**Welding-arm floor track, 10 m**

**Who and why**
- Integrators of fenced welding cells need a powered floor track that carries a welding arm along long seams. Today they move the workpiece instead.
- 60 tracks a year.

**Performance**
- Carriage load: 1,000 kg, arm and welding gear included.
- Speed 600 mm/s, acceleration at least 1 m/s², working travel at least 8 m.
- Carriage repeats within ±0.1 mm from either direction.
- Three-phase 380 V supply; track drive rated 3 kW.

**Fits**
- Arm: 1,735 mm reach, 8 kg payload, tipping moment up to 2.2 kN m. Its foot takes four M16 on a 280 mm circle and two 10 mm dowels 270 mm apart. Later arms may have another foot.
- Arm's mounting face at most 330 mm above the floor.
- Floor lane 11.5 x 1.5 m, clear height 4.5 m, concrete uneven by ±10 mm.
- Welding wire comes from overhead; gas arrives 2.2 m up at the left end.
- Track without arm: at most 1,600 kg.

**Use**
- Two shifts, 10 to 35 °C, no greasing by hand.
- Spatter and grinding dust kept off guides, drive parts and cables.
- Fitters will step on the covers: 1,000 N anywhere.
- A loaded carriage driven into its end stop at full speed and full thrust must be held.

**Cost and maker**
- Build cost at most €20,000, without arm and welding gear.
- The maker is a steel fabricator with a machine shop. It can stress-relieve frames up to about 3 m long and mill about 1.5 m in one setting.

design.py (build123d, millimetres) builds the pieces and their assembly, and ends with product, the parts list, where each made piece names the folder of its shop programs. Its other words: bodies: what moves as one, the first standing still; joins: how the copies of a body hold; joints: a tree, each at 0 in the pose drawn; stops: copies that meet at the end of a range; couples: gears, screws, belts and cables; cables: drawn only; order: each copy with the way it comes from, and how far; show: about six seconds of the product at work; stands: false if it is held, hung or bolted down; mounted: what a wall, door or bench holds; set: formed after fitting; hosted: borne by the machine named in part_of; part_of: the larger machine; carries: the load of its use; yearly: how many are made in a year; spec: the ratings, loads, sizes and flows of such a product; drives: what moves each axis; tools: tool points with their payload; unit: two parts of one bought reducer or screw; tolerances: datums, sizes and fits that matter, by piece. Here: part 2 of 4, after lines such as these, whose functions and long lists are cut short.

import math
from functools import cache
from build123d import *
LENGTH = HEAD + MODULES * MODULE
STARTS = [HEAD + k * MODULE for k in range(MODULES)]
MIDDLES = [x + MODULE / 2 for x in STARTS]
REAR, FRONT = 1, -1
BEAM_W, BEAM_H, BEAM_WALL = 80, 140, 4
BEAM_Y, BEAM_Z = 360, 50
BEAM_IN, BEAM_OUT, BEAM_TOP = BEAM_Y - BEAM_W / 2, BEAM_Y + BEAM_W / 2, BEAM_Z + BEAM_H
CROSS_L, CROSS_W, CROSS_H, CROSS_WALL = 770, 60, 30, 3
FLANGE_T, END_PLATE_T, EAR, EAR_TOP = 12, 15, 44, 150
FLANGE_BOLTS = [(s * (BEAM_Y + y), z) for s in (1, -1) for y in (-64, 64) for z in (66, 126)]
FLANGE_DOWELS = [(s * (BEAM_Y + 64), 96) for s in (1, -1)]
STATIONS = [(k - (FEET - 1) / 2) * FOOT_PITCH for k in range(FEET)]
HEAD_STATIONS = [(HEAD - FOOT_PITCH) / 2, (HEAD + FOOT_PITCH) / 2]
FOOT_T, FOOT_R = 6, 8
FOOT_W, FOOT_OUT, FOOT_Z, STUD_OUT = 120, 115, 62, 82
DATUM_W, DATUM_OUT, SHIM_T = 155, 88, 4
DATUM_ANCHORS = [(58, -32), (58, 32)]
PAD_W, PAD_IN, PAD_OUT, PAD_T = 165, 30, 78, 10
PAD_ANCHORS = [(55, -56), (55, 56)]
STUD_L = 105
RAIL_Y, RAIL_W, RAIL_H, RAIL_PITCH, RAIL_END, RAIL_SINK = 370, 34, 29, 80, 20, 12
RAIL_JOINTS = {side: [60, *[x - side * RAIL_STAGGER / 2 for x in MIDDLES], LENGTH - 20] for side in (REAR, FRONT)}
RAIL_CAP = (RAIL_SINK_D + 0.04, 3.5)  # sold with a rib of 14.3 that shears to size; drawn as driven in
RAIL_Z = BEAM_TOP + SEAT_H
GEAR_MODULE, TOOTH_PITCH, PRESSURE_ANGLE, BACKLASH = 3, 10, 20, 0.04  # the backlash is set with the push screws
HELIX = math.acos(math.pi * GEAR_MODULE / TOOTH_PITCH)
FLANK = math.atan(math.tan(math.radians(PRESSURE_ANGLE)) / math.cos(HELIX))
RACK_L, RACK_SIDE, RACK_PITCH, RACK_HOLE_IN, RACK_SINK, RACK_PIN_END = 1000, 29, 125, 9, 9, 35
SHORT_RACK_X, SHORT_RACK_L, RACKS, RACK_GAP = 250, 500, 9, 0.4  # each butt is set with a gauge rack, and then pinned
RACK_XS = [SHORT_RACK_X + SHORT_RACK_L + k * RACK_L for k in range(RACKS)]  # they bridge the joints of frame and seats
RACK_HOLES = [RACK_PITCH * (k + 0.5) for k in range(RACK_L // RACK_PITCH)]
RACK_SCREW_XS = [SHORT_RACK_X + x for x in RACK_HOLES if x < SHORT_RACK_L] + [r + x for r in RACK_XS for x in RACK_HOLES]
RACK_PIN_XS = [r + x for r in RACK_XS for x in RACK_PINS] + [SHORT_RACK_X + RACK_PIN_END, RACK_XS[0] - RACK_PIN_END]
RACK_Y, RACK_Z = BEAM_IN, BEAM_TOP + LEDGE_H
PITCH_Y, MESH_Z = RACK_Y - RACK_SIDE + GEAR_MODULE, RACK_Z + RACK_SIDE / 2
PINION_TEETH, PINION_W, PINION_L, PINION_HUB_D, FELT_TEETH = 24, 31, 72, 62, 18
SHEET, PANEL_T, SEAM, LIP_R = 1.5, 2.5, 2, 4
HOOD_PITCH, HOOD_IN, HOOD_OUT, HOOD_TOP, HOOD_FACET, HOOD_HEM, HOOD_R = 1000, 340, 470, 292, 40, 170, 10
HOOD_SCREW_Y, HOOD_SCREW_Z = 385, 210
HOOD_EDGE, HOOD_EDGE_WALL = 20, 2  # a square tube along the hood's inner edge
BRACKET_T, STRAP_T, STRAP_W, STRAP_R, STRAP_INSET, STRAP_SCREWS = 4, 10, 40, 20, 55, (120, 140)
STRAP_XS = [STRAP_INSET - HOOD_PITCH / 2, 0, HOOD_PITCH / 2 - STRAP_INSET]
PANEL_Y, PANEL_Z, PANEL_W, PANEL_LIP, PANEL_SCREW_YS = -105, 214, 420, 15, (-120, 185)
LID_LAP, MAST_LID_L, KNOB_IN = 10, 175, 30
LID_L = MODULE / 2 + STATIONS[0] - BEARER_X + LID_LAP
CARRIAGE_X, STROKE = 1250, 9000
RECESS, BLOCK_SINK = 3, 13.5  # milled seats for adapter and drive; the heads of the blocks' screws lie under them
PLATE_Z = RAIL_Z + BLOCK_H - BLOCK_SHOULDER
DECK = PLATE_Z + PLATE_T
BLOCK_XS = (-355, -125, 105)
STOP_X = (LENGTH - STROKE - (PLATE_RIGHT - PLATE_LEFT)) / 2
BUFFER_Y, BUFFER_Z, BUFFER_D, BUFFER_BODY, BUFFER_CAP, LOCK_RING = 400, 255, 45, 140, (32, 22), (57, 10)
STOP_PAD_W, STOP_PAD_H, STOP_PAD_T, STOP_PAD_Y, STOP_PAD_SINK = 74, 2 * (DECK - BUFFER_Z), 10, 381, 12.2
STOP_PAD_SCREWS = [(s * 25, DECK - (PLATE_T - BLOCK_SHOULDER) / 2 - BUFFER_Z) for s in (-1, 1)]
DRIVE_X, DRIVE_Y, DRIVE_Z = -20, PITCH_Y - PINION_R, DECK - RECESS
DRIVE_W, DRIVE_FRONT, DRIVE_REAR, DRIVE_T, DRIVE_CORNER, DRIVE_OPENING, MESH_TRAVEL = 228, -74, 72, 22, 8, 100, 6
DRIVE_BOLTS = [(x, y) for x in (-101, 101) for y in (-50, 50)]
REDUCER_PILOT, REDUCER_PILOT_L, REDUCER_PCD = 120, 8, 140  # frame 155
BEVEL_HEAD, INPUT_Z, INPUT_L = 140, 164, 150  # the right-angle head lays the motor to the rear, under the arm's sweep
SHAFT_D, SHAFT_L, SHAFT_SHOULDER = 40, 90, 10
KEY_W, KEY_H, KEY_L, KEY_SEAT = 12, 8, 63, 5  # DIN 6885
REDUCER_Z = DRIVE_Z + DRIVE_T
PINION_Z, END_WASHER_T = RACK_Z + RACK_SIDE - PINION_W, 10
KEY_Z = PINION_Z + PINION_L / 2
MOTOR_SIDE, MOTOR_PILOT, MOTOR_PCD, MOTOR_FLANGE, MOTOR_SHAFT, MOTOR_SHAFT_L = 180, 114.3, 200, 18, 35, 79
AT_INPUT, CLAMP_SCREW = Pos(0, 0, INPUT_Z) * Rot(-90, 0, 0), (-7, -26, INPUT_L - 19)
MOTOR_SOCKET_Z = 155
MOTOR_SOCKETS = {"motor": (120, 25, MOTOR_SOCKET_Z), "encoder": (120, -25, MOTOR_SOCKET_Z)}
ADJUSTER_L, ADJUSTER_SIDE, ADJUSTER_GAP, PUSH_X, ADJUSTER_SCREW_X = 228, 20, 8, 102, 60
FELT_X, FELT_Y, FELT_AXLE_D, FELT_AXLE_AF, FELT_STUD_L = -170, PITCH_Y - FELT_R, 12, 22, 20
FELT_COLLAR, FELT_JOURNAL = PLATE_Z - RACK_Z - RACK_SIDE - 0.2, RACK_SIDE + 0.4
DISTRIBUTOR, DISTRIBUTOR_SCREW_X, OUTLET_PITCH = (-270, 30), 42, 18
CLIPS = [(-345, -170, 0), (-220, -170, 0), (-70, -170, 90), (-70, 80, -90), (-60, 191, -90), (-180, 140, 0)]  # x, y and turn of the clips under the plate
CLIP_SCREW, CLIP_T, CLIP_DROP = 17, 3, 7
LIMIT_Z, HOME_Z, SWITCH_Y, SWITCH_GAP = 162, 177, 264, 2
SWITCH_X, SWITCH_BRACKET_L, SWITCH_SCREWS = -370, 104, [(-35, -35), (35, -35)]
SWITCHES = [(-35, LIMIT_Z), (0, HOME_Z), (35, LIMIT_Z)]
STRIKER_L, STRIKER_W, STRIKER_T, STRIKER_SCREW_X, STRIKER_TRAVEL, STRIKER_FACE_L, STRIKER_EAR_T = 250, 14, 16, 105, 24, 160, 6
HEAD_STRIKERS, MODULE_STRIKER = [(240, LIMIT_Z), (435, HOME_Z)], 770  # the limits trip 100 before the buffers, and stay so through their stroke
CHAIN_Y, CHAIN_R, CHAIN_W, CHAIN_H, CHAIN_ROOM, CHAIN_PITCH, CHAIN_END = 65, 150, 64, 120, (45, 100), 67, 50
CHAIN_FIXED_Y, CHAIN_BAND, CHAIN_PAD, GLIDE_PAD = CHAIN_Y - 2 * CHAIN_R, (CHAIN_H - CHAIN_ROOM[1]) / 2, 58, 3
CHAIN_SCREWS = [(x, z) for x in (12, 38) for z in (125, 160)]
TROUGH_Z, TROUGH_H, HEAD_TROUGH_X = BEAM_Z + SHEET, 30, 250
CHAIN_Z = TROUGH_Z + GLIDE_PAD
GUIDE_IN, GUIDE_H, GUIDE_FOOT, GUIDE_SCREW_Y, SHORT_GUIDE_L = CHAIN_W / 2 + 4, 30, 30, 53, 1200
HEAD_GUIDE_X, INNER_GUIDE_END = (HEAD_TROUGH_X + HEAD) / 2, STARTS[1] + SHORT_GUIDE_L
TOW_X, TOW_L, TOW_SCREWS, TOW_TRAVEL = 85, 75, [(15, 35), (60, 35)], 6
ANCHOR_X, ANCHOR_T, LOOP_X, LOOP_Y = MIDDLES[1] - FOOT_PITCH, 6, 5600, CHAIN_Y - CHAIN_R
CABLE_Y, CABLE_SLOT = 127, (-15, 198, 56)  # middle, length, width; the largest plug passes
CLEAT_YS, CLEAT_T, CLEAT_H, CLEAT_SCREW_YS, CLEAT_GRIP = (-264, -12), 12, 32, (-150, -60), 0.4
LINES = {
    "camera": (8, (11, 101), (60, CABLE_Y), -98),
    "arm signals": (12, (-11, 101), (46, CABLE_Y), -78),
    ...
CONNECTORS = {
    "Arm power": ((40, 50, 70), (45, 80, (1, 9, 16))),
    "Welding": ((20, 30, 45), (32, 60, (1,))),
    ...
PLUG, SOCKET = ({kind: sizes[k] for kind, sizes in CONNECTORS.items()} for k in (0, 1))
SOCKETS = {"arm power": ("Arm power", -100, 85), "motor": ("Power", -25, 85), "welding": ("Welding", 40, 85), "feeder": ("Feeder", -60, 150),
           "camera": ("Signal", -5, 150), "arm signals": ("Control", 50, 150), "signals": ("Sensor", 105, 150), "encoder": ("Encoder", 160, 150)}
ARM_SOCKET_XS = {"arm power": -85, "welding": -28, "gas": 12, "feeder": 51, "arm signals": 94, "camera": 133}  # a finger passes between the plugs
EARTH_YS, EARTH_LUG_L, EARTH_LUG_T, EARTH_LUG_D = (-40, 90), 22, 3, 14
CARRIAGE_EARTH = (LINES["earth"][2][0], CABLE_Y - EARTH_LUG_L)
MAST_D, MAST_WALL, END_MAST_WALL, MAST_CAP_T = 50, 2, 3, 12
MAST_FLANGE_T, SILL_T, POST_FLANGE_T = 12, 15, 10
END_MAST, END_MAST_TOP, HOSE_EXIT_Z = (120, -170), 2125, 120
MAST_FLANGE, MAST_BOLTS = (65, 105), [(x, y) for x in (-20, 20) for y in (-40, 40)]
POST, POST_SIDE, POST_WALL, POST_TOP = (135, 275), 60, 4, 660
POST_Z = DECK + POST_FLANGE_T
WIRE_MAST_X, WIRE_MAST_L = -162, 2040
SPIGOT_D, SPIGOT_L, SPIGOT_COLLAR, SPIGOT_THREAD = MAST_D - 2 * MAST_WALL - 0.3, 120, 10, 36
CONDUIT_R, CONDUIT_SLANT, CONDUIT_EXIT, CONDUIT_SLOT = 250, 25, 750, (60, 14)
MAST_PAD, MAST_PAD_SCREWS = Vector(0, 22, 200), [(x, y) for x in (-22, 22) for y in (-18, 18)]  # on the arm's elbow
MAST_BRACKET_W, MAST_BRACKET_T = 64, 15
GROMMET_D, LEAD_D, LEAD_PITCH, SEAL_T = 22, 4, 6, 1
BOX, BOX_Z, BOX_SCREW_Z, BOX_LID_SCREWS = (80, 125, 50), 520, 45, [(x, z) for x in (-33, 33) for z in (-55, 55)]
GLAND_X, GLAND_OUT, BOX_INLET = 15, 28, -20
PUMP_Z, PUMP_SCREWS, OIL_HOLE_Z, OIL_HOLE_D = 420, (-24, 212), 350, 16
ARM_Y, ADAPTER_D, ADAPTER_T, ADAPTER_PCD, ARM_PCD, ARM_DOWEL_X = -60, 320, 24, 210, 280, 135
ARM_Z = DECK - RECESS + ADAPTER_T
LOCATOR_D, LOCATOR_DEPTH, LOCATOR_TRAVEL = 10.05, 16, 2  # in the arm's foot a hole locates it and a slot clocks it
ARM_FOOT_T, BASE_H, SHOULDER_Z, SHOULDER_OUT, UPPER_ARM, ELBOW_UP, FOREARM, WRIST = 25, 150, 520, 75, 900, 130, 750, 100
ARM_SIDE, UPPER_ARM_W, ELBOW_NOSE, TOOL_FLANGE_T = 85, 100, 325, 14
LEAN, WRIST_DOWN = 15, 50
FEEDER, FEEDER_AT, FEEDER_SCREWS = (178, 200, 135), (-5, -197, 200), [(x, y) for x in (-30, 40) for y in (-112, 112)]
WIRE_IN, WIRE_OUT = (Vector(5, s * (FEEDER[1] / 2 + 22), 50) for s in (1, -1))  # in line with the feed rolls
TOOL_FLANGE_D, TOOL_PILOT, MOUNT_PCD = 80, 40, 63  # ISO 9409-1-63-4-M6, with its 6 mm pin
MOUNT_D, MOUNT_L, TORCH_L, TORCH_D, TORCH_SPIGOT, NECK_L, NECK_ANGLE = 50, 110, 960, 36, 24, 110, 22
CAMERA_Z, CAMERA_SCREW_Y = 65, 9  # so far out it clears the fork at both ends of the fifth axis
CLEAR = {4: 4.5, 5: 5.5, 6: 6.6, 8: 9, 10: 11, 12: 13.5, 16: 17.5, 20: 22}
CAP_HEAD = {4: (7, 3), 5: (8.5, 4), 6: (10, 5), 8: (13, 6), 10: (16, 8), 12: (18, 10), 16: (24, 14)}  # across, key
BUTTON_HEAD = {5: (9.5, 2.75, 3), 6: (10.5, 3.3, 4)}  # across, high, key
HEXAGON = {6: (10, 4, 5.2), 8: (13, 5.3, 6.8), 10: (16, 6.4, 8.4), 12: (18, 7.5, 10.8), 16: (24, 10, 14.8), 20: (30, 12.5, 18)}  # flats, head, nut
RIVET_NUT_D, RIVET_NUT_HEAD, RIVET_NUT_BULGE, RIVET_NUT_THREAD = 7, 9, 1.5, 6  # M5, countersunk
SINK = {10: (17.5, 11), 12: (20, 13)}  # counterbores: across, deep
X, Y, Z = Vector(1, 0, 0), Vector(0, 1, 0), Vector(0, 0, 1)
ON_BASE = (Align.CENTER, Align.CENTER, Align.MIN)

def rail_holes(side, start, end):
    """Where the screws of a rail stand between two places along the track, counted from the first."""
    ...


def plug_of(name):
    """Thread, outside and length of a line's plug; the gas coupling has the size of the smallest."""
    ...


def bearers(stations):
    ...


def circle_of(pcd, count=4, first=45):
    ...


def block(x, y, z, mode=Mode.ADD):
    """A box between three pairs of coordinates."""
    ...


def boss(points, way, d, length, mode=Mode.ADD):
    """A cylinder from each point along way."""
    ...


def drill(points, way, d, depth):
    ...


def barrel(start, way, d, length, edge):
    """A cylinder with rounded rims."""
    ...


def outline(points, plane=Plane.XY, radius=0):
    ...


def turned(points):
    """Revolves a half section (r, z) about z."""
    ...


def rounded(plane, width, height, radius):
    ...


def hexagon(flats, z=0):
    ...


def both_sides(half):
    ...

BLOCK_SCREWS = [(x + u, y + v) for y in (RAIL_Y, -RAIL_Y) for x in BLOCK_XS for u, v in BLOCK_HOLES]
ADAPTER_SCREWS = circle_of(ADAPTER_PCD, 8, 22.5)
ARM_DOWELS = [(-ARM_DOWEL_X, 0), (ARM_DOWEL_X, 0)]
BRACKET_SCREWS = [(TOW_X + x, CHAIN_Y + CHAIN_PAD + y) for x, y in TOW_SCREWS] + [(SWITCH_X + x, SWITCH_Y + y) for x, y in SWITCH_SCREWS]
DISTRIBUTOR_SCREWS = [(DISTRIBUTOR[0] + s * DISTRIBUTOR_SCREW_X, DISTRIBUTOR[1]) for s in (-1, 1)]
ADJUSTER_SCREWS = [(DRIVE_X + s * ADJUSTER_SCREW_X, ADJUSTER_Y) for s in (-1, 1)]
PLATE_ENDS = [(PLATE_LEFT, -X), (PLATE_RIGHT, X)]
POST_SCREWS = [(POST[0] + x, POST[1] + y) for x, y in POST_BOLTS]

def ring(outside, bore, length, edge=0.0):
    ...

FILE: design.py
def rack(length):
    """Back on y = 0, teeth toward -y."""
    slant, line, root = math.tan(HELIX), GEAR_MODULE - RACK_SIDE, 1.25 * GEAR_MODULE
    gap = both_sides([(TOOTH_PITCH / 4 + root * math.tan(FLANK), line - root), (TOOTH_PITCH / 4 - root * math.tan(FLANK), line + root)])
    with BuildPart() as part:
        block((RACK_GAP / 2, length - RACK_GAP / 2), (-RACK_SIDE, 0), (0, RACK_SIDE))
        with BuildSketch():
            with Locations(*[(x - slant * RACK_SIDE / 2, 0) for x in range(0, length + 1, TOOTH_PITCH)]):
                Polygon(*gap, align=None)
        extrude(amount=RACK_SIDE / math.cos(HELIX), dir=Vector(slant, 0, 1).normalized(), mode=Mode.SUBTRACT)
        with Locations(*[(x, -RACK_HOLE_IN, RACK_SIDE) for x in RACK_HOLES if x < length]):
            CounterBoreHole(CLEAR[8] / 2, 14 / 2, RACK_SINK, RACK_SIDE)
        drill([(x, -RACK_HOLE_IN) for x in (RACK_PIN_END, length - RACK_PIN_END)], Z, 8, RACK_SIDE)
    return part.part


@cache
def make_rack():
    return rack(RACK_L)


def make_short_rack():
    return rack(SHORT_RACK_L)


def helical_wheel(teeth, low, width):
    """Left-hand involute teeth; at z = 0 one of them points to +y."""
    r = teeth * TOOTH_PITCH / math.tau
    base, root, tip, twist = r * math.cos(FLANK), r - 1.25 * GEAR_MODULE, r + GEAR_MODULE, -math.tan(HELIX) / r

    def point(tooth, side, radius):
        roll = math.acos(min(base / radius, 1))
        half = (TOOTH_PITCH / 2 - BACKLASH) / (2 * r) + math.tan(FLANK) - FLANK - math.tan(roll) + roll
        angle = math.pi / 2 + twist * low + math.tau * tooth / teeth + side * half
        return radius * math.cos(angle), radius * math.sin(angle)

    with BuildSketch(Plane.XY.offset(low)) as section:
        with BuildLine():
            for k in range(teeth):
                for side in (-1, 1):
                    Line(point(k, side, root), point(k, side, base))
                    Spline(*[point(k, side, base + (tip - base) * (n / 5) ** 2) for n in range(6)])
                RadiusArc(point(k, -1, tip), point(k, 1, tip), -tip)
                RadiusArc(point(k, 1, root), point(k + 1, -1, root), -root)
        make_face()
    add(Solid.extrude_linear_with_rotation(section.sketch.face(), (0, 0, low), (0, 0, width), math.degrees(twist * width)))


def make_pinion():
    with BuildPart() as part:
        helical_wheel(PINION_TEETH, PINION_Z - MESH_Z, PINION_W)
        boss([(0, 0, PINION_Z - MESH_Z)], Z, PINION_HUB_D, PINION_L)
        Hole(SHAFT_D / 2)
        block((-KEY_W / 2, KEY_W / 2), (0, SHAFT_D / 2 + 3.3), (-PINION_L, PINION_L), Mode.SUBTRACT)
    return part.part


def make_felt_pinion():
    with BuildPart() as part:
        helical_wheel(FELT_TEETH, -RACK_SIDE / 2, RACK_SIDE)
        Hole(FELT_AXLE_D / 2)
    return part.part


def key_outline(y, z, length, width):
    with BuildSketch(Plane.XZ.offset(-y)) as sketch:
        with Locations((0, z)):
            SlotOverall(length, width, rotation=90)
    return sketch.sketch


def make_pinion_key():
    with BuildPart() as part:
        extrude(key_outline(0, 0, KEY_L, KEY_W), KEY_H, dir=Y)
    return part.part


def motor_adapter():
    """The reducer's input side, along z from the output's axis."""
    with BuildPart() as part:
        turned([(0, BEVEL_HEAD / 2), (58, BEVEL_HEAD / 2), (58, 94), (78, 112), (0, 112)])
        extrude(rounded(Plane.XY.offset(INPUT_L), MOTOR_SIDE, MOTOR_SIDE, 12), 112 - INPUT_L)
        drill([(0, 0, 80)], Z, 80, 20)
        drill([(0, 0, INPUT_L)], -Z, MOTOR_PILOT, 6)
        drill([(x, y, INPUT_L) for x, y in circle_of(MOTOR_PCD)], -Z, 12, 24)
        drill([(0, 0, INPUT_L)], -Z, 78, 32)
        drill([CLAMP_SCREW], -X, 16, MOTOR_SIDE / 2)  # the key's way to the clamp screw
    return part.part


def make_reducer_case():
    """Output face on z = 0: bearing housing, ring gear, bevel head and, toward +y, the motor adapter."""
    adapter, neck = AT_INPUT * motor_adapter(), INPUT_Z - BEVEL_HEAD / 2
    with BuildPart() as part:
        pilot = REDUCER_PILOT / 2 - 0.02
        turned([(0, -REDUCER_PILOT_L), (pilot - 0.5, -REDUCER_PILOT_L), (pilot, 0.5 - REDUCER_PILOT_L), (pilot, 0), (77.5, 0), (77.5, 30), (70, 38), (70, 42), (71, 42),
                (71, 82), (68, 82), (68, neck), (0, neck)])
        extrude(rounded(Plane.XY.offset(neck), BEVEL_HEAD, BEVEL_HEAD, 10), BEVEL_HEAD)
        add(adapter)
        drill([(0, 0, -REDUCER_PILOT_L)], Z, 60, INPUT_Z + 40)
        drill([(0, 0, 10)], Z, 100, 55)
        drill([(0, 0, INPUT_Z)], Y, 40, INPUT_L)
        drill([(0, 64, INPUT_Z)], Y, 60, INPUT_L)
        drill(circle_of(REDUCER_PCD), Z, 10, 20)
    return part.part


def make_reducer_output():
    r = SHAFT_D / 2 - 0.01
    with BuildPart() as part:
        turned([(0, -SHAFT_L), (r - 1, -SHAFT_L), (r, 1 - SHAFT_L), (r, -SHAFT_SHOULDER), (29.95, -SHAFT_SHOULDER), (29.95, 10.05), (49.95, 10.05), (49.95, 64.95),
                (29.95, 64.95), (29.95, INPUT_Z + 25), (0, INPUT_Z + 25)])
        extrude(key_outline(SHAFT_D / 2 - KEY_SEAT, KEY_Z - REDUCER_Z, KEY_L, KEY_W), KEY_H, dir=Y, mode=Mode.SUBTRACT)
        drill([(0, 0, -SHAFT_L)], Z, 16, 36)
    return part.part


def make_reducer_input():
    with BuildPart() as part:
        turned([(0, 30.5), (19.95, 30.5), (19.95, 64.05), (29.95, 64.05), (29.95, 80.05), (39.95, 80.05), (39.95, 99.95), (29.95, 99.95),
                (29.95, INPUT_L - 30), (36, INPUT_L - 30), (36, INPUT_L - 8), (0, INPUT_L - 8)])
        drill([(0, 0, INPUT_L)], -Z, MOTOR_SHAFT, MOTOR_SHAFT_L + 1)
        block((-5, 5), (0, MOTOR_SHAFT / 2 + 3.3), (INPUT_L - MOTOR_SHAFT_L, INPUT_L), Mode.SUBTRACT)
        block((-1, 1), (-40, 0), (102, INPUT_L), Mode.SUBTRACT)
        drill([CLAMP_SCREW], -X, 14, 30)
        drill([CLAMP_SCREW], X, CLEAR[8], -CLAMP_SCREW[0])
        drill([CLAMP_SCREW], X, 8, 40)
    return part.part


def make_motor_stator():
    """Flange face on z = 0: ribbed stator, brake, fan cowl over the encoder, and the housing of the two sockets."""
    half = MOTOR_SIDE / 2
    with BuildPart() as part:
        extrude(rounded(Plane.XY, MOTOR_SIDE, MOTOR_SIDE, 12), MOTOR_FLANGE)
        extrude(outline(both_sides([(34, -half), (half, -34), (half, 34), (34, half)]), radius=6), 135, dir=Z)
        with Locations((0, 0, 26)), PolarLocations(half, 4), GridLocations(0, 12, 1, 5):
            Box(12, 6, 100, align=ON_BASE, mode=Mode.SUBTRACT)
        barrel((0, 0, 125), Z, 168, 65, 5)
        barrel((0, 0, 175), Z, 136, 150, 10)
        with Locations((0, 0, 325)), PolarLocations(38, 12):
            Box(34, 6, 8, mode=Mode.SUBTRACT)
        extrude(rounded(Plane((100, 0, MOTOR_SOCKET_Z)), 80, 92, 8), 30)
        boss([(0, 0, 0)], -Z, MOTOR_PILOT - 0.04, 3)
        drill([(0, 0, -3)], Z, 40, 190)
        drill([(0, 0, 25)], Z, 96, 100)
        drill(circle_of(MOTOR_PCD), Z, CLEAR[12], MOTOR_FLANGE)
        for name, at in MOTOR_SOCKETS.items():
            drill([at], Z, plug_of(name)[0], 12)
    return part.part


def make_motor_rotor():
    r = MOTOR_SHAFT / 2 - 0.01
    with BuildPart() as part:
        turned([(0, -MOTOR_SHAFT_L), (r - 1, -MOTOR_SHAFT_L), (r, 1 - MOTOR_SHAFT_L), (r, -3), (19.95, -3), (19.95, 25.05),
                (47.5, 25.05), (47.5, 124.95), (19.95, 124.95), (19.95, 185), (0, 185)])
        extrude(key_outline(MOTOR_SHAFT / 2 - KEY_SEAT, -44, 60, 10), KEY_H, dir=Y)
    return part.part


def make_energy_chain():
    """Its links as they lie, about the middle of the loop; the fixed run is toward -y. They are one solid"""
    with BuildLine() as middle:
        Line((ANCHOR_X + CHAIN_END / 2 - LOOP_X, -CHAIN_R), (0, -CHAIN_R))
        ThreePointArc((0, -CHAIN_R), (CHAIN_R, 0), (0, CHAIN_R))
        Line((0, CHAIN_R), (CARRIAGE_X + TOW_X + CHAIN_END - LOOP_X, CHAIN_R))
    path = middle.wire()
    links = round(path.length / CHAIN_PITCH)
    shares = [(k + 0.5) / (2 * links + 1) for k in range(2 * links + 1)]
    spots = [Plane(path @ u, x_dir=path % u, z_dir=Z).location for u in shares]
    with BuildSketch() as plan:
        trace(path, CHAIN_W)
    side = Face(plan.sketch.face().outer_wire(), [at * Wire.make_circle(12) for at in spots[::2]])
    with BuildPart() as part:
        for z in (0, CHAIN_H - CHAIN_BAND):
            extrude(Pos(0, 0, z) * side, CHAIN_BAND, dir=Z)
        with Locations(*spots[1::2]), GridLocations(0, CHAIN_ROOM[0] + 6, 1, 2), Locations((0, 0, CHAIN_BAND)):
            Box(20, 6, CHAIN_ROOM[1], align=ON_BASE)
        with Locations(*spots[1::2]), Locations((0, 0, -GLIDE_PAD)):
            Box(30, CHAIN_W - 8, GLIDE_PAD, align=ON_BASE)
    return part.part


CHAIN_THREADS = [(x - CHAIN_END / 2, CHAIN_PAD, z - CHAIN_Z) for x, z in CHAIN_SCREWS]


def end_link(outward):
    """Its pad is toward +y; outward is the side on which the outside of the chain's bend lies."""
    with BuildPart() as part:
        Box(CHAIN_END, CHAIN_W, CHAIN_H, align=ON_BASE)
        block((-CHAIN_END / 2, CHAIN_END / 2), (0, CHAIN_PAD), (55, CHAIN_H))
        with Locations((0, 0, CHAIN_H / 2)):
            Box(CHAIN_END, *CHAIN_ROOM, mode=Mode.SUBTRACT)
            Box(16, *CHAIN_ROOM)
        for d, (y, z), _, _ in LINES.values():
            drill([(-CHAIN_END / 2, outward * y, z)], X, d, CHAIN_END)
        drill(CHAIN_THREADS, -Y, 6, 15)
    return part.part


def make_chain_end_link():
    return end_link(REAR)


def make_fixed_end_link():
    return end_link(FRONT)


# ---------------------------------------------------------------- bought fittings


@cache
def make_buffer():
    """The end plate's inner face is z = 0."""
    r, back, tip, (cap_d, cap_l) = BUFFER_D / 2, -END_PLATE_T - LOCK_RING[1] - 2, STOP_X - STOP_PAD_T, BUFFER_CAP
    with BuildPart() as part:
        turned([(0, back), (r - 1, back), (r, back + 1), (r, back + BUFFER_BODY), (7, back + BUFFER_BODY), (7, tip - cap_l), (cap_d / 2, tip - cap_l),
                (cap_d / 2, tip - 2), (cap_d / 2 - 2, tip), (0, tip)])
    return part.part


@cache
def make_lock_ring():
    with BuildPart() as part:
        Cylinder(LOCK_RING[0] / 2, LOCK_RING[1], align=ON_BASE)
        Hole(BUFFER_D / 2)
        with PolarLocations(LOCK_RING[0] / 2, 4):
            Box(5, 6, LOCK_RING[1], align=ON_BASE, mode=Mode.SUBTRACT)
    return part.part


@cache
def make_lid_knob():
    with BuildPart() as part:
        Cylinder(10, 9, align=ON_BASE)
        barrel((0, 0, 8), Z, 50, 8, 3)
        drill([(0, 0, 0)], Z, 6, 12)
    return part.part


@cache
def make_switch():
    """Sensing face on z = 0."""
    return ring(12, 0, 52, 0.5)


@cache
def socket(kind):
    """Comes on its cable, and goes through the end plate from the inner face, z = 0. A sealed back shell with a gland covers the contacts."""
    thread, back, rings = SOCKET[kind]
    r, nose = thread / 2, END_PLATE_T + 16
    with BuildPart() as part:
        turned([(0, -back), (r - 3, -back), (r - 1, 3 - back), (r - 1, -20), (r + 1, -18), (r + 1, 0), (r, 0), (r, nose - 0.5), (r - 0.5, nose),
                (r - 2, nose), (r - 2, nose - 9), (0, nose - 9)])
        extrude(hexagon(thread + 6), -4)
        extrude(hexagon(thread, 5 - back), 8)  # gland nut
        block((-1, 1), (r - 3, r - 1), (nose - 9, nose))  # key
        pins = [(x, y, nose - 9) for k, count in enumerate(rings) for x, y in circle_of(0.6 * thread * k / max(len(rings) - 1, 1), count)]
        boss(pins, Z, 1.5 if rings[1:] else 13, 7)
    return part.part


@cache
def socket_nut(thread):
    with BuildPart() as part:
        extrude(hexagon(thread + 6), 5)
        Hole(thread / 2)
    return part.part


@cache
def plug(kind):
    thread, outside, length = PLUG[kind]
    r = outside / 2
    with BuildPart() as part:
        turned([(0, 10), (thread / 2, 10), (thread / 2, 0), (r, 0), (r, -14), (r - 1.5, -15), (r - 1.5, 8 - length), (r - 3, -length), (0, -length)])
    return part.part


@cache
def nipple(thread, depth, flats, height, bore):
    """A gland or hose coupling with its thread toward -z."""
    with BuildPart() as part:
        turned([(0, -depth), (thread / 2, -depth), (thread / 2, 0), (flats / 2 - 0.5, 0), (flats / 2 - 0.5, height - 2), (flats / 2 - 1.5, height), (0, height)])
        extrude(hexagon(flats), height / 4)
        Hole(bore / 2)
    return part.part


def grommet(groove, holes, d):
    """Its lip springs out behind the wall."""
    r = GROMMET_D / 2
    with BuildPart() as part:
        turned([(0, -groove - 3), (r - 0.6, -groove - 3), (r + 0.7, -groove), (r, -groove), (r, 0), (r + 2, 0), (r + 2, 2), (0, 2)])
        drill([(x, 0, 2) for x in holes], -Z, d, groove + 5)
    return part.part


def make_hose_grommet():
    return grommet(6.5, [0], 17)


def make_box_grommet():
    return grommet(8, [-LEAD_PITCH, 0, LEAD_PITCH], LEAD_D)


def earth_lug(start, way):
    """A tube terminal with its palm on z = 0."""
    with BuildPart() as part:
        Cylinder(10, EARTH_LUG_T, align=ON_BASE)
        block((-8, 8), (0, EARTH_LUG_L + 8), (0, EARTH_LUG_T))
        boss([start], way, EARTH_LUG_D, EARTH_LUG_L)
        drill([(0, 0)], Z, 8.4, EARTH_LUG_T)
    return part.part


@cache
def make_earth_lug():
    return earth_lug((0, EARTH_LUG_L, EARTH_LUG_D / 2 + SHEET), Y)


def make_angled_earth_lug():
    return earth_lug((0, EARTH_LUG_L, 0), Z)


def make_junction_box():
    """Back on z = 0, glands toward -y, with its row of terminals."""
    width, height, depth = BOX
    with BuildPart() as part:
        extrude(rounded(Plane.XY, width, height, 6), depth)
        extrude(rounded(Plane.XY.offset(4), width - 8, height - 10, 3), depth, mode=Mode.SUBTRACT)
        boss(BOX_LID_SCREWS, Z, 11, depth)
        drill([(x, y, depth) for x, y in BOX_LID_SCREWS], -Z, 4, 12)
        with Locations((0, 20, 4)), GridLocations(5.2, 0, 10, 1):
            Box(5, 24, 34, align=ON_BASE)
        drill([(0, s * BOX_SCREW_Z) for s in (-1, 1)], Z, CLEAR[5], 4)
        drill([(0, BOX_INLET)], Z, GROMMET_D, 4)
        drill([(s * GLAND_X, -height / 2, GLAND_OUT) for s in (-1, 1)], Y, 16, 5)
    return part.part


def make_box_lid():
    with BuildPart() as part:
        extrude(rounded(Plane.XY, *BOX[:2], 6), 7)
        fillet(part.edges().group_by(Axis.Z)[-1], 2)
        extrude(rounded(Plane.XY, BOX[0] - 12, BOX[1] - 28, 4), 4, mode=Mode.SUBTRACT)
        drill(BOX_LID_SCREWS, Z, CLEAR[4], 7)
    return part.part


def make_oil_pump():
    """Its back plate lies on y = 0; outlet and lead are underneath."""
    with BuildPart() as part:
        block((-22, 22), (0, 4), (PUMP_SCREWS[0] - 10, PUMP_SCREWS[1] + 10))
        extrude(rounded(Plane((0, 44)), 80, 84, 10), 75)
        barrel((0, 46, 70), Z, 74, 115, 3)
        barrel((0, 46, 180), Z, 80, 16, 4)
        boss([(0, 55, 0), (25, 55, 0)], -Z, 12, 14)
        drill([(0, 0, z) for z in PUMP_SCREWS], Y, CLEAR[5], 4)
    return part.part


@cache
def make_line_clip():
    """Hangs from z = 0; the lines pass along y."""
    with BuildPart() as part:
        block((-10, CLIP_SCREW + 7), (-7, 7), (-CLIP_T, 0))
        with BuildSketch(Plane.XZ), Locations((0, -CLIP_DROP)):
            SlotOverall(20, 9.5)
            SlotOverall(17, 6.5, mode=Mode.SUBTRACT)
        extrude(amount=2.5, both=True)
        drill([(CLIP_SCREW, 0)], -Z, CLEAR[6], CLIP_T)
    return part.part


OUTLETS = [((k - 1.5) * OUTLET_PITCH, 1) for k in range(4)] + [((k - 1) * OUTLET_PITCH, -1) for k in range(3)]


def make_oil_distributor():
    with BuildPart() as part:
        block((-50, 50), (-12, 12), (-18, 0))
        for x, side in OUTLETS:
            boss([(x, 0, -7)], Y * side, 9, 24)
        boss([(50, 0, -9)], X, 11, 12)
        drill([(s * DISTRIBUTOR_SCREW_X, 0) for s in (-1, 1)], -Z, CLEAR[6], 18)
    return part.part


# ---------------------------------------------------------------- bought arm and welding gear

ARM_SOCKETS = {name: (x, CABLE_Y - ARM_Y, 95) for name, x in ARM_SOCKET_XS.items()}


def joint_cover(centre, way, d, screws):
    """A raised round cover with its screw heads."""
    face = Plane(centre, z_dir=way)
    barrel(face.origin - way * 4, way, d, 7, 2)
    boss([face.from_local_coords((x, y, 3)) for x, y in circle_of(d - 18, screws)], way, 8, 2)


def across_y(y, z=0):
    return Plane((0, y, z), x_dir=X, z_dir=-Y)


def make_arm_base():
    with BuildPart() as part:
        turned([(0, 0), (ADAPTER_D / 2, 0), (ADAPTER_D / 2, ARM_FOOT_T), (152, ARM_FOOT_T + 8), (148, 100), (130, BASE_H - 10), (130, BASE_H), (0, BASE_H)])
        fillet(part.edges().filter_by(GeomType.CIRCLE).filter_by_position(Axis.Z, 99, 101), 60)
        drill([(x, y, ARM_FOOT_T) for x, y in circle_of(ARM_PCD + 10)], Z, 50, BASE_H)
        extrude(outline([(-70, 105), (70, 105), (150, 165), (150, 215), (-115, 215), (-115, 155)], Plane.XY.offset(95), 8), BASE_H - 99, dir=Z)  # connector housing
        for name, at in ARM_SOCKETS.items():
            drill([at], Z, plug_of(name)[0], 12)
        drill(circle_of(ARM_PCD), Z, CLEAR[16], ARM_FOOT_T)
        drill(ARM_DOWELS[:1], Z, LOCATOR_D, LOCATOR_DEPTH)
        with BuildSketch(), Locations(ARM_DOWELS[1]):
            SlotCenterToCenter(LOCATOR_TRAVEL, LOCATOR_D)
        extrude(amount=LOCATOR_DEPTH, mode=Mode.SUBTRACT)
        drill([(0, 0, BASE_H)], -Z, 180, 60)
    return part.part


def make_arm_turret():
    """Stands on the base at z = 0."""
    shoulder = Vector(0, -SHOULDER_OUT, SHOULDER_Z - BASE_H)
    rows = [(20, 0, 226, 226, 105), (70, -6, 180, 212, 76), (150, -24, 164, 192, 56), (260, -54, 160, 180, 44), (shoulder.Z, shoulder.Y, 156, 190, 36)]
    with BuildPart() as part:
        loft([rounded(Plane((0, y, z)), width, depth, r) for z, y, width, depth, r in rows])
        barrel((0, 0, 0.1), Z, 256, 28, 6)
        barrel(shoulder + X * ARM_SIDE, -X, 210, 2 * ARM_SIDE + 4, 10)
        joint_cover(shoulder - X * (ARM_SIDE + 4), -X, 160, 8)
        boss([(0, 0, 1)], -Z, 179.9, 60)
        drill([shoulder + X * ARM_SIDE], -X, 140, 50)
    return part.part


def make_upper_arm():
    """From the shoulder's axis up z; it lies beside turret and elbow."""
    inner, thick = ARM_SIDE + 0.1, UPPER_ARM_W - 5
    rows = [(0, 0, 80, 190), (170, -6, 88, 164), (450, -12, 90, 138), (730, -6, 86, 132), (UPPER_ARM, 0, 78, 150)]
    with BuildPart() as part:
        loft([rounded(Plane((inner + thick / 2 + 3, y, z)), width, depth, 28) for z, y, width, depth in rows])
        for z, d in ((0, 210), (UPPER_ARM, 170)):
            barrel((inner, 0, z), X, d, thick, 8)
            joint_cover((inner + thick, 0, z), X, d - 45, 8)
        boss([(inner, 0, 0)], -X, 139.9, 49)
        boss([(inner, 0, UPPER_ARM)], -X, 109.9, 49)
    return part.part


def make_arm_elbow():
    """About the third axis; the fourth runs above it toward -y, under the pads for feeder and mast."""
    with BuildPart() as part:
        with BuildSketch(Plane.XY.offset(ELBOW_UP)) as section:
            Polygon((0, -ELBOW_NOSE), (64, -ELBOW_NOSE), (68, 40 - ELBOW_NOSE), (68, 100), (0, 100), align=None)
            fillet(section.vertices().group_by(Axis.Y)[-1].sort_by(Axis.X)[-1], 55)
        revolve(axis=Axis((0, 0, ELBOW_UP), Y))
        loft([rounded(Plane((0, y, z)), width, depth, 36) for z, y, width, depth in ((0, 0, 146, 140), (65, -25, 128, 170), (ELBOW_UP - 10, -90, 120, 280))])
        barrel((ARM_SIDE, 0, 0), -X, 164, 2 * ARM_SIDE + 4, 10)
        joint_cover((-ARM_SIDE - 4, 0, 0), -X, 125, 6)
        extrude(rounded(Plane((0, *FEEDER_AT[1:])), 96, FEEDER[1] + 48, 10), -40)
        drill([Vector(FEEDER_AT) + Vector(p) for p in FEEDER_SCREWS], -Z, 6, 14)
        extrude(rounded(Plane(MAST_PAD), 72, MAST_BRACKET_W, 10), -40)
        drill([MAST_PAD + Vector(p) for p in MAST_PAD_SCREWS], -Z, 8, 20)
        drill([(ARM_SIDE, 0, 0)], -X, 110, 50)
        drill([(0, -ELBOW_NOSE, ELBOW_UP)], Y, 90, 50)
    return part.part


def make_forearm():
    """About the wrist's centre; a long fork that reaches back along +y."""
    root = FOREARM - ELBOW_NOSE - 0.1
    rows = [(root - 20, 122, 118, 56), (root - 85, 168, 114, 44), (240, 178, 106, 34), (120, 176, 98, 28), (0, 168, 92, 24)]
    with BuildPart() as part:
        loft([rounded(across_y(y), width, height, r) for y, width, height, r in rows])
        barrel((0, root, 0), -Y, 128, 28, 4)
        barrel((-88, 0, 0), X, 104, 176, 8)
        extrude(rounded(Plane((0, 95)), 100, 370, 30), 80, both=True, mode=Mode.SUBTRACT)
        barrel((-70, 82, 0), -X, 76, 60, 10)  # cap of the fifth motor
        for s in (-1, 1):
            joint_cover((s * 88, 0, 0), X * s, 80, 4)
        boss([(0, root, 0)], Y, 89.9, 49)
        drill([(-75, 0, 0)], X, 50, 150)
    return part.part


def make_arm_wrist():
    """About the fifth axis; the tool points along z."""
    with BuildPart() as part:
        barrel((-49.9, 0, 0), X, 96, 99.8, 6)
        turned([(0, 0), (40, 0), (44, 55), (44, WRIST - TOOL_FLANGE_T - 0.1), (0, WRIST - TOOL_FLANGE_T - 0.1)])
        boss([(-74, 0, 0)], X, 49.9, 148)
        drill([(0, 0, WRIST - TOOL_FLANGE_T)], -Z, 50, 26)
    return part.part


TOOL_PIN, TOOL_PIN_OUT = (MOUNT_PCD / 2, 0), 5  # fast in the torch's mount; it stops short of the floor of the flange's hole
INLET_WAY = (Y - Z).normalized()  # back and outward, so that the torch cable leaves clear of the fork however the wrist stands
TORCH_INLET, INLET_L = Z * 50 + INLET_WAY * 60, 50
TORCH_LOCKS = [Vector(TORCH_SPIGOT / 2 - 2, 0, z - 12) for z in (MOUNT_L, TORCH_L)]  # where a set screw bears on a spigot's flat


def make_tool_flange():
    with BuildPart() as part:
        boss([(0, 0, 0)], -Z, TOOL_FLANGE_D, TOOL_FLANGE_T)
        boss([(0, 0, 0)], -Z, 49.9, TOOL_FLANGE_T + 25)
        drill(circle_of(MOUNT_PCD), -Z, 6, 12)
        drill([TOOL_PIN], -Z, 6.01, 6)  # 6 H7 to ISO 9409-1
        drill([(0, 0, 0)], -Z, TOOL_PILOT, 6)
    return part.part


def spigot_section(z, play=0.0):
    """Round with one flat, which clocks the torch's parts."""
    with BuildSketch(Plane.XY.offset(z)) as sketch:
        Circle(TORCH_SPIGOT / 2 - play)
        with Locations((TORCH_LOCKS[0].X, 0)):
            Rectangle(TORCH_SPIGOT, TORCH_SPIGOT, align=(Align.MIN, Align.CENTER), mode=Mode.SUBTRACT)
    return sketch.sketch


def make_torch_mount():
    """The collision sensor, with a pad for the camera."""
    r, pilot = MOUNT_D / 2, TOOL_PILOT / 2 - 0.02
    with BuildPart() as part:
        turned([(0, -4), (pilot - 0.5, -4), (pilot, -3.5), (pilot, 0), (TOOL_FLANGE_D / 2, 0), (TOOL_FLANGE_D / 2, 8), (r, 8), (r, MOUNT_L - 5), (r - 5, MOUNT_L), (0, MOUNT_L)])
        block((-60, -15), (-15, 15), (CAMERA_Z - 15, CAMERA_Z + 15))
        drill([(-60, s * CAMERA_SCREW_Y, CAMERA_Z) for s in (-1, 1)], X, 5, 12)
        drill(circle_of(MOUNT_PCD), Z, CLEAR[6], 8)
        drill([TOOL_PIN], Z, 6, 8)
        extrude(spigot_section(MOUNT_L), -24, mode=Mode.SUBTRACT)
        drill(TORCH_LOCKS[:1], X, 6, r)
    return part.part


def make_torch():
    """The straight, long-reach tube that carries the swan neck, with the cable's inlet on top."""
    with BuildPart() as part:
        Cylinder(TORCH_D / 2, TORCH_L, align=ON_BASE)
        extrude(spigot_section(0, 0.02), -22)
        barrel((0, 0, 440), Z, TORCH_D + 8, 60, 3)  # union of the two lengths
        boss([TORCH_INLET], -INLET_WAY, 30, 60)
        drill([TORCH_INLET], -INLET_WAY, 20, 12)
        extrude(spigot_section(TORCH_L), -24, mode=Mode.SUBTRACT)
        drill(TORCH_LOCKS[1:], X, 6, TORCH_D / 2)
    return part.part


NECK_WAY = Vector(0, -math.sin(math.radians(NECK_ANGLE)), math.cos(math.radians(NECK_ANGLE)))


def make_torch_neck():
    with BuildPart() as part:
        with BuildLine():
            FilletPolyline((0, 0, 0), Z * 35, Z * 35 + NECK_WAY * 30, radius=60)
        with BuildSketch():
            Circle(14)
        sweep()
        boss([(0, 0, 0)], Z, 46, 20)
        extrude(spigot_section(0, 0.02), -22)
        with Locations(Plane(Z * 35 + NECK_WAY * 25, z_dir=NECK_WAY)):
            Cone(17, 11, NECK_L - 60, align=ON_BASE)
    return part.part


def make_seam_camera():
    """Bolted on by its face z = 0; it looks along y."""
    with BuildPart() as part:
        Box(52, 70, 72, align=ON_BASE)
        fillet(part.edges(), 5)
        drill([(0, 35, z) for z in (22, 52)], -Y, 20, 3)
        with Locations(*[(s * CAMERA_SCREW_Y, 0, 72) for s in (-1, 1)]):
            CounterBoreHole(CLEAR[5] / 2, 5, 62)
    return part.part


def make_wire_feeder():
    width, length, height = FEEDER
    with BuildPart() as part:
        with Locations((0, 0, 4)):
            Box(width, length, height - 4, align=ON_BASE)
        fillet(part.edges(), 16)
        extrude(rounded(Plane((5, 0)), 96, length + 44, 8), 4)
        drill(FEEDER_SCREWS, Z, CLEAR[6], 4)
        extrude(rounded(Plane.XY.offset(height), width - 50, length - 50, 10), -1.5, mode=Mode.SUBTRACT)  # lid over the feed rolls
        boss([(x, length / 2 - 22, height - 4) for x in (-66, 66)], Z, 22, 10)  # pressure knobs
        boss([WIRE_OUT], Y, 40, 22)
        boss([WIRE_IN], -Y, 18, 22)
    return part.part


# ---------------------------------------------------------------- standard parts


def shank(d, length):
    return [(0, -length), (d / 2 - 0.6, -length), (d / 2, 0.6 - length), (d / 2, 0)]


@cache
def cap_screw(d, length):
    head, key = CAP_HEAD[d]
    with BuildPart() as part:
        turned([*shank(d, length), (head / 2, 0), (head / 2, 0.9 * d), (head / 2 - 0.1 * d, d), (0, d)])
        extrude(hexagon(key, d), -0.55 * d, mode=Mode.SUBTRACT)
    return part.part


@cache
def button_screw(d, length):
    head, high, key = BUTTON_HEAD[d]
    with BuildPart() as part:
        turned([*shank(d, length), (head / 2, 0), (head / 2, 0.5), (0.4 * head, 0.6 * high), (0.25 * head, high), (0, high)])
        extrude(hexagon(key, high), -2, mode=Mode.SUBTRACT)
    return part.part


@cache
def make_countersunk_screw():
    with BuildPart() as part:
        turned([*shank(5, 20)[:3], (2.5, -3.1), (5.6, 0), (0, 0)])
        extrude(hexagon(3), -2, mode=Mode.SUBTRACT)
    return part.part


@cache
def make_set_screw():
    with BuildPart() as part:
        turned([*shank(6, 10), (0, 0)])
        extrude(hexagon(3), -3.9, mode=Mode.SUBTRACT)
    return part.part


@cache
def hex_bolt(d, length):
    with BuildPart() as part:
        turned([*shank(d, length), (0, 0)])
        extrude(hexagon(HEXAGON[d][0]), HEXAGON[d][1])
    return part.part


@cache
def nut(d, thin=False):
    with BuildPart() as part:
        extrude(hexagon(HEXAGON[d][0]), d / 2 if thin else HEXAGON[d][2])
        Hole(d / 2)
    return part.part


@cache
def rivet_nut(wall):
    """As set, with its bulge behind the wall."""
    r, head, plain = RIVET_NUT_D / 2, RIVET_NUT_HEAD / 2, -wall - RIVET_NUT_BULGE
    with BuildPart() as part:
        turned([(2.5, plain - RIVET_NUT_THREAD), (r, plain - RIVET_NUT_THREAD), (r, plain), (r + 1.5, plain), (r + 1.5, -wall), (r, -wall), (r, r - head),
                (head, 0), (2.75, 0), (2.75, plain), (2.5, plain)])
    return part.part

@cache
def pin(d, length, edge=0.8):
    return ring(d, 0, length, edge)


@cache
def make_levelling_stud():
    with BuildPart() as part:
        turned([*shank(20, STUD_L), (0, 0)])
    return part.part


@cache
def make_floor_anchor():
    """What stands above the concrete: stud, washer and nut"""
    with BuildPart() as part:
        turned([(0, -PAD_T), (6, -PAD_T), (6, 0), (12, 0), (12, 2.5), (6, 2.5), (6, 18), (0, 18)])
        extrude(hexagon(HEXAGON[12][0], 2.5), HEXAGON[12][2])
    return part.part


# ---------------------------------------------------------------- places


def facing(point, way):
    """Puts a piece's z along way."""
    return Plane(point, z_dir=way).location


def each(places, *offsets):
    return [place * offset for place in places for offset in offsets]


def rear_and_front(xs):
    return [Pos(x, 0, 0) * Rot(0, 0, angle) for x in xs for angle in (0, 180)]


OVER, END_OVER = Rot(180, 0, 0), Rot(0, 180, 0)
ON_BEAM = Pos(0, BEAM_Y, BEAM_Z + BEAM_H / 2)
OUTWARD = Pos(0, BEAM_OUT, 0) * Rot(0, 0, 90)
ALL_STATIONS = [m + x for m in MIDDLES for x in STATIONS]
FOOT_PLACES = each(rear_and_front(ALL_STATIONS), OUTWARD)
DATUM_PLACES = each(rear_and_front(HEAD_STATIONS), OUTWARD)
PAD_PLACES = each(FOOT_PLACES, Pos(STUD_OUT, 0, 0))
HOOD_PLACES = rear_and_front([x + HOOD_PITCH / 2 for x in range(0, LENGTH, HOOD_PITCH)])
STRAP_PLACES = each(HOOD_PLACES, *[Pos(x, 0, 0) for x in STRAP_XS])
RACK_PLACES = [Pos(x, RACK_Y, RACK_Z) for x in RACK_XS]
RAIL_PLACES = {side: [Pos(x, side * RAIL_Y, RAIL_Z) for x in xs[:-1]] for side, xs in RAIL_JOINTS.items()}
RAIL_HOLE_PLACES = [Pos(x, side * RAIL_Y, RAIL_Z + RAIL_H) for side in (REAR, FRONT) for x in rail_holes(side, 0, LENGTH)]
JOINTS = [0, *STARTS, LENGTH]
ON_BEARERS = Pos(0, PANEL_Y, PANEL_Z)
LID_ENDS = [(x, way) for xs, way in ((STARTS, 1), (JOINTS[2:], -1)) for x in xs]  # the lids at the modules' right ends are turned over
KNOB_PLACES = [ON_BEARERS * Pos(x + way * KNOB_IN, 0, 0) for x, way in [*LID_ENDS, (0, 1)]]
CLAMP_PLACES = [ON_BEARERS * Pos(x, y, PANEL_T) for y, xs in zip(PANEL_SCREW_YS, (HEAD_STATIONS + ALL_STATIONS, HEAD_STATIONS)) for x in xs]
STRIKER_PLACES = [Pos(x, BEAM_IN, z) * Rot(90, 0, 0) for x, z in [*HEAD_STRIKERS, (MIDDLES[-1] + MODULE_STRIKER, LIMIT_Z)]]
BUFFER_PLACES = [facing((x, y, BUFFER_Z), way) for x, way in ((0, X), (LENGTH, -X)) for y in (BUFFER_Y, -BUFFER_Y)]
CLEAT_PLACES = [Pos(x, 0, TROUGH_Z) for x in (HEAD_STATIONS + ALL_STATIONS)[1::2] if x < ANCHOR_X]
AT_ANCHOR = Pos(ANCHOR_X, 0, TROUGH_Z)
ON_RUN = Pos(0, CHAIN_Y, TROUGH_Z)
AT_END_MAST = Pos(*END_MAST, 0)
EARTH_PLACES = [Pos(END_MAST[0], y, BEAM_Z) * Rot(0, 0, angle) for y, angle in zip(EARTH_YS, (-90, 0))]
SOCKET_PLACES = {kind: [facing((0, y, z), -X) for its, y, z in SOCKETS.values() if its == kind] for kind in CONNECTORS}

CARRIAGE = Pos(CARRIAGE_X, 0, 0)
BLOCK_PLACES = [CARRIAGE * Pos(x, y, RAIL_Z) * Rot(0, 0, angle) for y, angle in ((RAIL_Y, 0), (-RAIL_Y, 180)) for x in BLOCK_XS]
STOP_PAD_PLACES = [CARRIAGE * Plane((x, s * STOP_PAD_Y, BUFFER_Z), x_dir=Z.cross(out), z_dir=out).location for x, out in PLATE_ENDS for s in (1, -1)]
CLIP_PLACES = [CARRIAGE * Pos(x, y, PLATE_Z) * Rot(0, 0, angle) for x, y, angle in CLIPS]
END_LINK_PLACES = [Pos(ANCHOR_X, CHAIN_FIXED_Y, CHAIN_Z), CARRIAGE * Pos(TOW_X + CHAIN_END / 2, CHAIN_Y, CHAIN_Z)]
AT_CARRIAGE_EARTH = CARRIAGE * Pos(*CARRIAGE_EARTH, PLATE_Z) * END_OVER
AT_DRIVE = CARRIAGE * Pos(DRIVE_X, DRIVE_Y, 0)
AT_REDUCER = AT_DRIVE * Pos(0, 0, REDUCER_Z)
AT_MOTOR = AT_REDUCER * AT_INPUT * Pos(0, 0, INPUT_L)
AT_FELT = CARRIAGE * Pos(FELT_X, FELT_Y, 0)
AT_POST = CARRIAGE * Pos(*POST, 0)
AT_BOX = AT_POST * Pos(0, -POST_SIDE / 2, BOX_Z) * Rot(90, 0, 0)
AT_PUMP = AT_POST * Pos(0, POST_SIDE / 2, PUMP_Z)
SWITCH_PLACES = [CARRIAGE * facing((SWITCH_X + x, SWITCH_Y, z), -Y) for x, z in SWITCHES]
SWITCH_OUT = BEAM_IN - STRIKER_T - SWITCH_GAP - SWITCH_Y
PUSH_PLACES = [AT_DRIVE * facing((s * PUSH_X, DRIVE_FRONT, DECK + ADJUSTER_SIDE / 2), -Y) for s in (-1, 1)]
FELT_FOOT_Z = PLATE_Z - FELT_COLLAR - FELT_JOURNAL

AT_ARM = CARRIAGE * Pos(0, ARM_Y, ARM_Z)
AT_SHOULDER = AT_ARM * Pos(0, -SHOULDER_OUT, SHOULDER_Z) * Rot(-LEAN, 0, 0)
AT_ELBOW = AT_SHOULDER * Pos(0, 0, UPPER_ARM) * Rot(LEAN, 0, 0)
AT_FOREARM = AT_ELBOW * Pos(0, -FOREARM, ELBOW_UP)
AT_WRIST = AT_FOREARM * Rot(90 + WRIST_DOWN, 0, 0)
AT_TOOL = AT_WRIST * Pos(0, 0, WRIST)
AT_TORCH = AT_TOOL * Pos(0, 0, MOUNT_L)
AT_FEEDER = AT_ELBOW * Pos(*FEEDER_AT)
AT_MAST_PAD = AT_ELBOW * Pos(MAST_PAD)
AT_SPIGOT = AT_MAST_PAD * Pos(WIRE_MAST_X, 0, MAST_BRACKET_T)
AT_WIRE_MAST = AT_SPIGOT * Pos(0, 0, SPIGOT_COLLAR)
CONDUIT_KNEE = (AT_FEEDER * Pos(WIRE_IN + (Y + Z) * CONDUIT_R)).position - AT_WIRE_MAST.position  # where its last bend begins
TOWARD_KNEE = AT_WIRE_MAST * Rot(0, 0, math.degrees(math.atan2(CONDUIT_KNEE.Y, CONDUIT_KNEE.X)))
AT_MAST_HEAD = AT_WIRE_MAST * Pos(0, 0, WIRE_MAST_L + MAST_CAP_T)
AT_CAMERA = AT_TOOL * Plane((-60, 0, CAMERA_Z), x_dir=-Y, z_dir=-X).location
PLUGGED = {name: place * Pos(*at) for place, sockets in ((AT_MOTOR, MOTOR_SOCKETS), (AT_ARM, ARM_SOCKETS)) for name, at in sockets.items()}

AT = {
    "Side beam": each(rear_and_front(MIDDLES), ON_BEAM),
    "Joint flange": [Pos(x, 0, 0) for a, b in zip(JOINTS, JOINTS[1:]) for x in (a, b - FLANGE_T)],
    "Cross member": [Pos(x, 0, BEAM_Z - CROSS_H / 2) for x in HEAD_STATIONS + ALL_STATIONS],
    "Panel bearer": [Pos(x, 0, 0) for x in [MAST_LID_L - LID_LAP, *bearers(HEAD_STATIONS + ALL_STATIONS)]],
    "Foot bracket": each(FOOT_PLACES, Pos(0, 0, FOOT_Z)),
    "Floor pad": PAD_PLACES,
    "Levelling stud": each(PAD_PLACES, Pos(0, 0, STUD_L)),
    "Levelling nut": each(PAD_PLACES, Pos(0, 0, FOOT_Z) * OVER),
    "Foot lock nut": each(PAD_PLACES, Pos(0, 0, FOOT_Z + FOOT_T)),
    "Datum shim": DATUM_PLACES,
    "Datum foot": each(DATUM_PLACES, Pos(0, 0, SHIM_T)),
    "Floor anchor": each(DATUM_PLACES, *[Pos(*p, PAD_T) for p in DATUM_ANCHORS]) + each(PAD_PLACES, *[Pos(*p, PAD_T) for p in PAD_ANCHORS]),
    "Flange dowel": [facing((x - FLANGE_T, y, z), X) for x in STARTS for y, z in FLANGE_DOWELS],
    "Flange bolt": [facing((x, y, z), X if x else -X) * Pos(0, 0, FLANGE_T if x in STARTS else END_PLATE_T) for x in JOINTS for y, z in FLANGE_BOLTS],
    "Flange nut": [facing((x, y, z), -X if x else X) * Pos(0, 0, FLANGE_T) for x in JOINTS for y, z in FLANGE_BOLTS],
    "Rail screw": each(RAIL_HOLE_PLACES, Pos(0, 0, -RAIL_SINK)),
    "Rail cap": each(RAIL_HOLE_PLACES, Pos(0, 0, -RAIL_CAP[1])),
    "Rack screw": [Pos(x, RACK_Y - RACK_HOLE_IN, RACK_Z + RACK_SIDE - RACK_SINK) for x in RACK_SCREW_XS],
    "Rack pin": [Pos(x, RACK_Y - RACK_HOLE_IN, RACK_Z + RACK_SIDE - 40) for x in RACK_PIN_XS],
    "Rail hood": HOOD_PLACES,
    "Hood edge": each(HOOD_PLACES, Pos(0, HOOD_IN + HOOD_EDGE / 2, HOOD_TOP + HOOD_EDGE / 2)),
    "Hood strap": STRAP_PLACES,
    "Strap screw": each(STRAP_PLACES, *[facing((0, BEAM_OUT + STRAP_T, z), Y) for z in STRAP_SCREWS]),
    "Hood screw": each(HOOD_PLACES, *[Pos(x, HOOD_SCREW_Y, HOOD_TOP) for x in STRAP_XS if x]) + each(STRAP_PLACES, facing((0, HOOD_OUT, HOOD_SCREW_Z), Y)),
    "Joint lid": [ON_BEARERS * (Pos(x, 0, 0) if way > 0 else Pos(x, 0, PANEL_T) * END_OVER) for x, way in LID_ENDS],
    "Lid knob": each(KNOB_PLACES, Pos(0, 0, PANEL_T)),
    "Knob screw": each(KNOB_PLACES, OVER),
    "Panel clamp": CLAMP_PLACES,
    "Panel screw": each(CLAMP_PLACES, *[Pos(x, 0, PANEL_T) for x in bearers([0])]),
    "Lid screw": [ON_BEARERS * Pos(x + way * (LID_L - LID_LAP), PANEL_SCREW_YS[1], PANEL_T) for x, way in LID_ENDS]
    + [ON_BEARERS * Pos(MAST_LID_L - LID_LAP, y, PANEL_T) for y in PANEL_SCREW_YS],
    "Head guide": [ON_RUN * at for at in rear_and_front([HEAD_GUIDE_X])],
    "Chain guide": [ON_RUN * at for at in rear_and_front(MIDDLES[:1]) + [Pos(x, 0, 0) for x in MIDDLES[1:]]],
    "Short guide": [ON_RUN * Pos(INNER_GUIDE_END - SHORT_GUIDE_L / 2, 0, 0) * Rot(0, 0, 180)],
    "Trough screw": [ON_RUN * Pos(x, side * GUIDE_SCREW_Y, SHEET) for x in HEAD_STATIONS + ALL_STATIONS for side in (REAR, FRONT) if side == REAR or x < INNER_GUIDE_END],
    "Cable cleat": CLEAT_PLACES,
    "Cleat screw": each(CLEAT_PLACES, *[Pos(0, y, CLEAT_H) for y in CLEAT_SCREW_YS]),
    "Striker": STRIKER_PLACES,
    "Striker screw": each(STRIKER_PLACES, *[Pos(s * STRIKER_SCREW_X, 0, STRIKER_EAR_T) for s in (-1, 1)]),
    "Anchor screw": [AT_ANCHOR * Pos(0, y, ANCHOR_T) for y in CLEAT_SCREW_YS],
    "Chain bolt": [at * facing(Vector(mouth) + Y * t, Y) for at, t in zip(END_LINK_PLACES, (ANCHOR_T, BRACKET_T)) for mouth in CHAIN_THREADS],
    "Lock ring": BUFFER_PLACES + each(BUFFER_PLACES, Pos(0, 0, -END_PLATE_T) * OVER) + each(SOCKET_PLACES["Arm power"], Pos(0, 0, END_PLATE_T)),
    "Welding socket nut": each(SOCKET_PLACES["Welding"], Pos(0, 0, END_PLATE_T)),
    "Socket nut": each(SOCKET_PLACES["Power"] + SOCKET_PLACES["Control"] + SOCKET_PLACES["Feeder"], Pos(0, 0, END_PLATE_T)),
    "Signal socket nut": each(SOCKET_PLACES["Signal"] + SOCKET_PLACES["Sensor"] + SOCKET_PLACES["Encoder"], Pos(0, 0, END_PLATE_T)),
    **{f"{kind} socket": places for kind, places in SOCKET_PLACES.items()},
    "Earth screw": each([*EARTH_PLACES, AT_CARRIAGE_EARTH], Pos(0, 0, EARTH_LUG_T)),
    "Mast screw": [AT_END_MAST * Pos(*p, BEAM_Z + MAST_FLANGE_T) for p in MAST_BOLTS],
    "Mast coupling": [AT_END_MAST * Pos(0, 0, END_MAST_TOP + MAST_CAP_T), AT_MAST_HEAD],
    "Wire mast screw": [AT_MAST_PAD * Pos(*p, MAST_BRACKET_T) for p in MAST_PAD_SCREWS],
    "Stop pad": STOP_PAD_PLACES,
    "Stop pad screw": each(STOP_PAD_PLACES, *[Pos(*p, STOP_PAD_T - 0.5) for p in STOP_PAD_SCREWS]),
    "Line clip": CLIP_PLACES,
    "Clip screw": each(CLIP_PLACES, Pos(CLIP_SCREW, 0, -CLIP_T) * OVER),
    "Guide block": BLOCK_PLACES,
    "Block screw": [CARRIAGE * Pos(*p, DECK - BLOCK_SINK) for p in BLOCK_SCREWS],
    "Bracket screw": [CARRIAGE * Pos(*p, PLATE_Z - BRACKET_T) * OVER for p in BRACKET_SCREWS],
    "Switch": each(SWITCH_PLACES, Pos(0, 0, -SWITCH_OUT)),
    "Switch nut": SWITCH_PLACES + each(SWITCH_PLACES, Pos(0, 0, -BRACKET_T) * OVER),
    "Distributor screw": [CARRIAGE * Pos(*p, PLATE_Z - 18) * OVER for p in DISTRIBUTOR_SCREWS],
    "Reducer screw": [AT_DRIVE * Pos(*p, DRIVE_Z + SINK[10][1]) * OVER for p in circle_of(REDUCER_PCD)],
    "Drive washer": [AT_DRIVE * Pos(*p, REDUCER_Z) for p in DRIVE_BOLTS],
    "Drive bolt": [AT_DRIVE * Pos(*p, REDUCER_Z + 2) for p in DRIVE_BOLTS],
    "Adjuster screw": [CARRIAGE * Pos(*p, DECK + ADJUSTER_SIDE) for p in ADJUSTER_SCREWS],
    "Push screw": each(PUSH_PLACES, Pos(0, 0, 40)),
    "Push lock nut": each(PUSH_PLACES, Pos(0, 0, ADJUSTER_GAP + ADJUSTER_SIDE)),
    "Motor screw": [AT_MOTOR * Pos(*p, MOTOR_FLANGE) for p in circle_of(MOTOR_PCD)],
    **{f"{kind} plug": [at for name, at in PLUGGED.items() if name in SOCKETS and SOCKETS[name][0] == kind] for kind in CONNECTORS},
    "Post screw": [CARRIAGE * Pos(*p, POST_Z) for p in POST_SCREWS],
    "Sealing washer": [AT_BOX * Pos(0, s * BOX_SCREW_Z, 4) for s in (-1, 1)],
    "Box screw": [AT_BOX * Pos(0, s * BOX_SCREW_Z, 4 + SEAL_T) for s in (-1, 1)],
    "Box lid screw": [AT_BOX * Pos(*p, BOX[2] + 7) for p in BOX_LID_SCREWS],
    "Gland": [AT_BOX * facing((s * GLAND_X, -BOX[1] / 2, GLAND_OUT), -Y) for s in (-1, 1)]
    + [AT_POST * facing((0, POST_SIDE / 2, OIL_HOLE_Z), Y)],
    "Pump screw": [AT_PUMP * facing((0, 4, z), Y) for z in PUMP_SCREWS],
    "Adapter screw": [AT_ARM * Pos(*p, -SINK[12][1]) for p in ADAPTER_SCREWS],
    "Arm dowel": [AT_ARM * Pos(*p, -ADAPTER_T - 14) for p in ARM_DOWELS],
    "Arm screw": [AT_ARM * Pos(*p, ARM_FOOT_T) for p in circle_of(ARM_PCD)],
    "Feeder screw": [AT_FEEDER * Pos(*p, 4) for p in FEEDER_SCREWS],
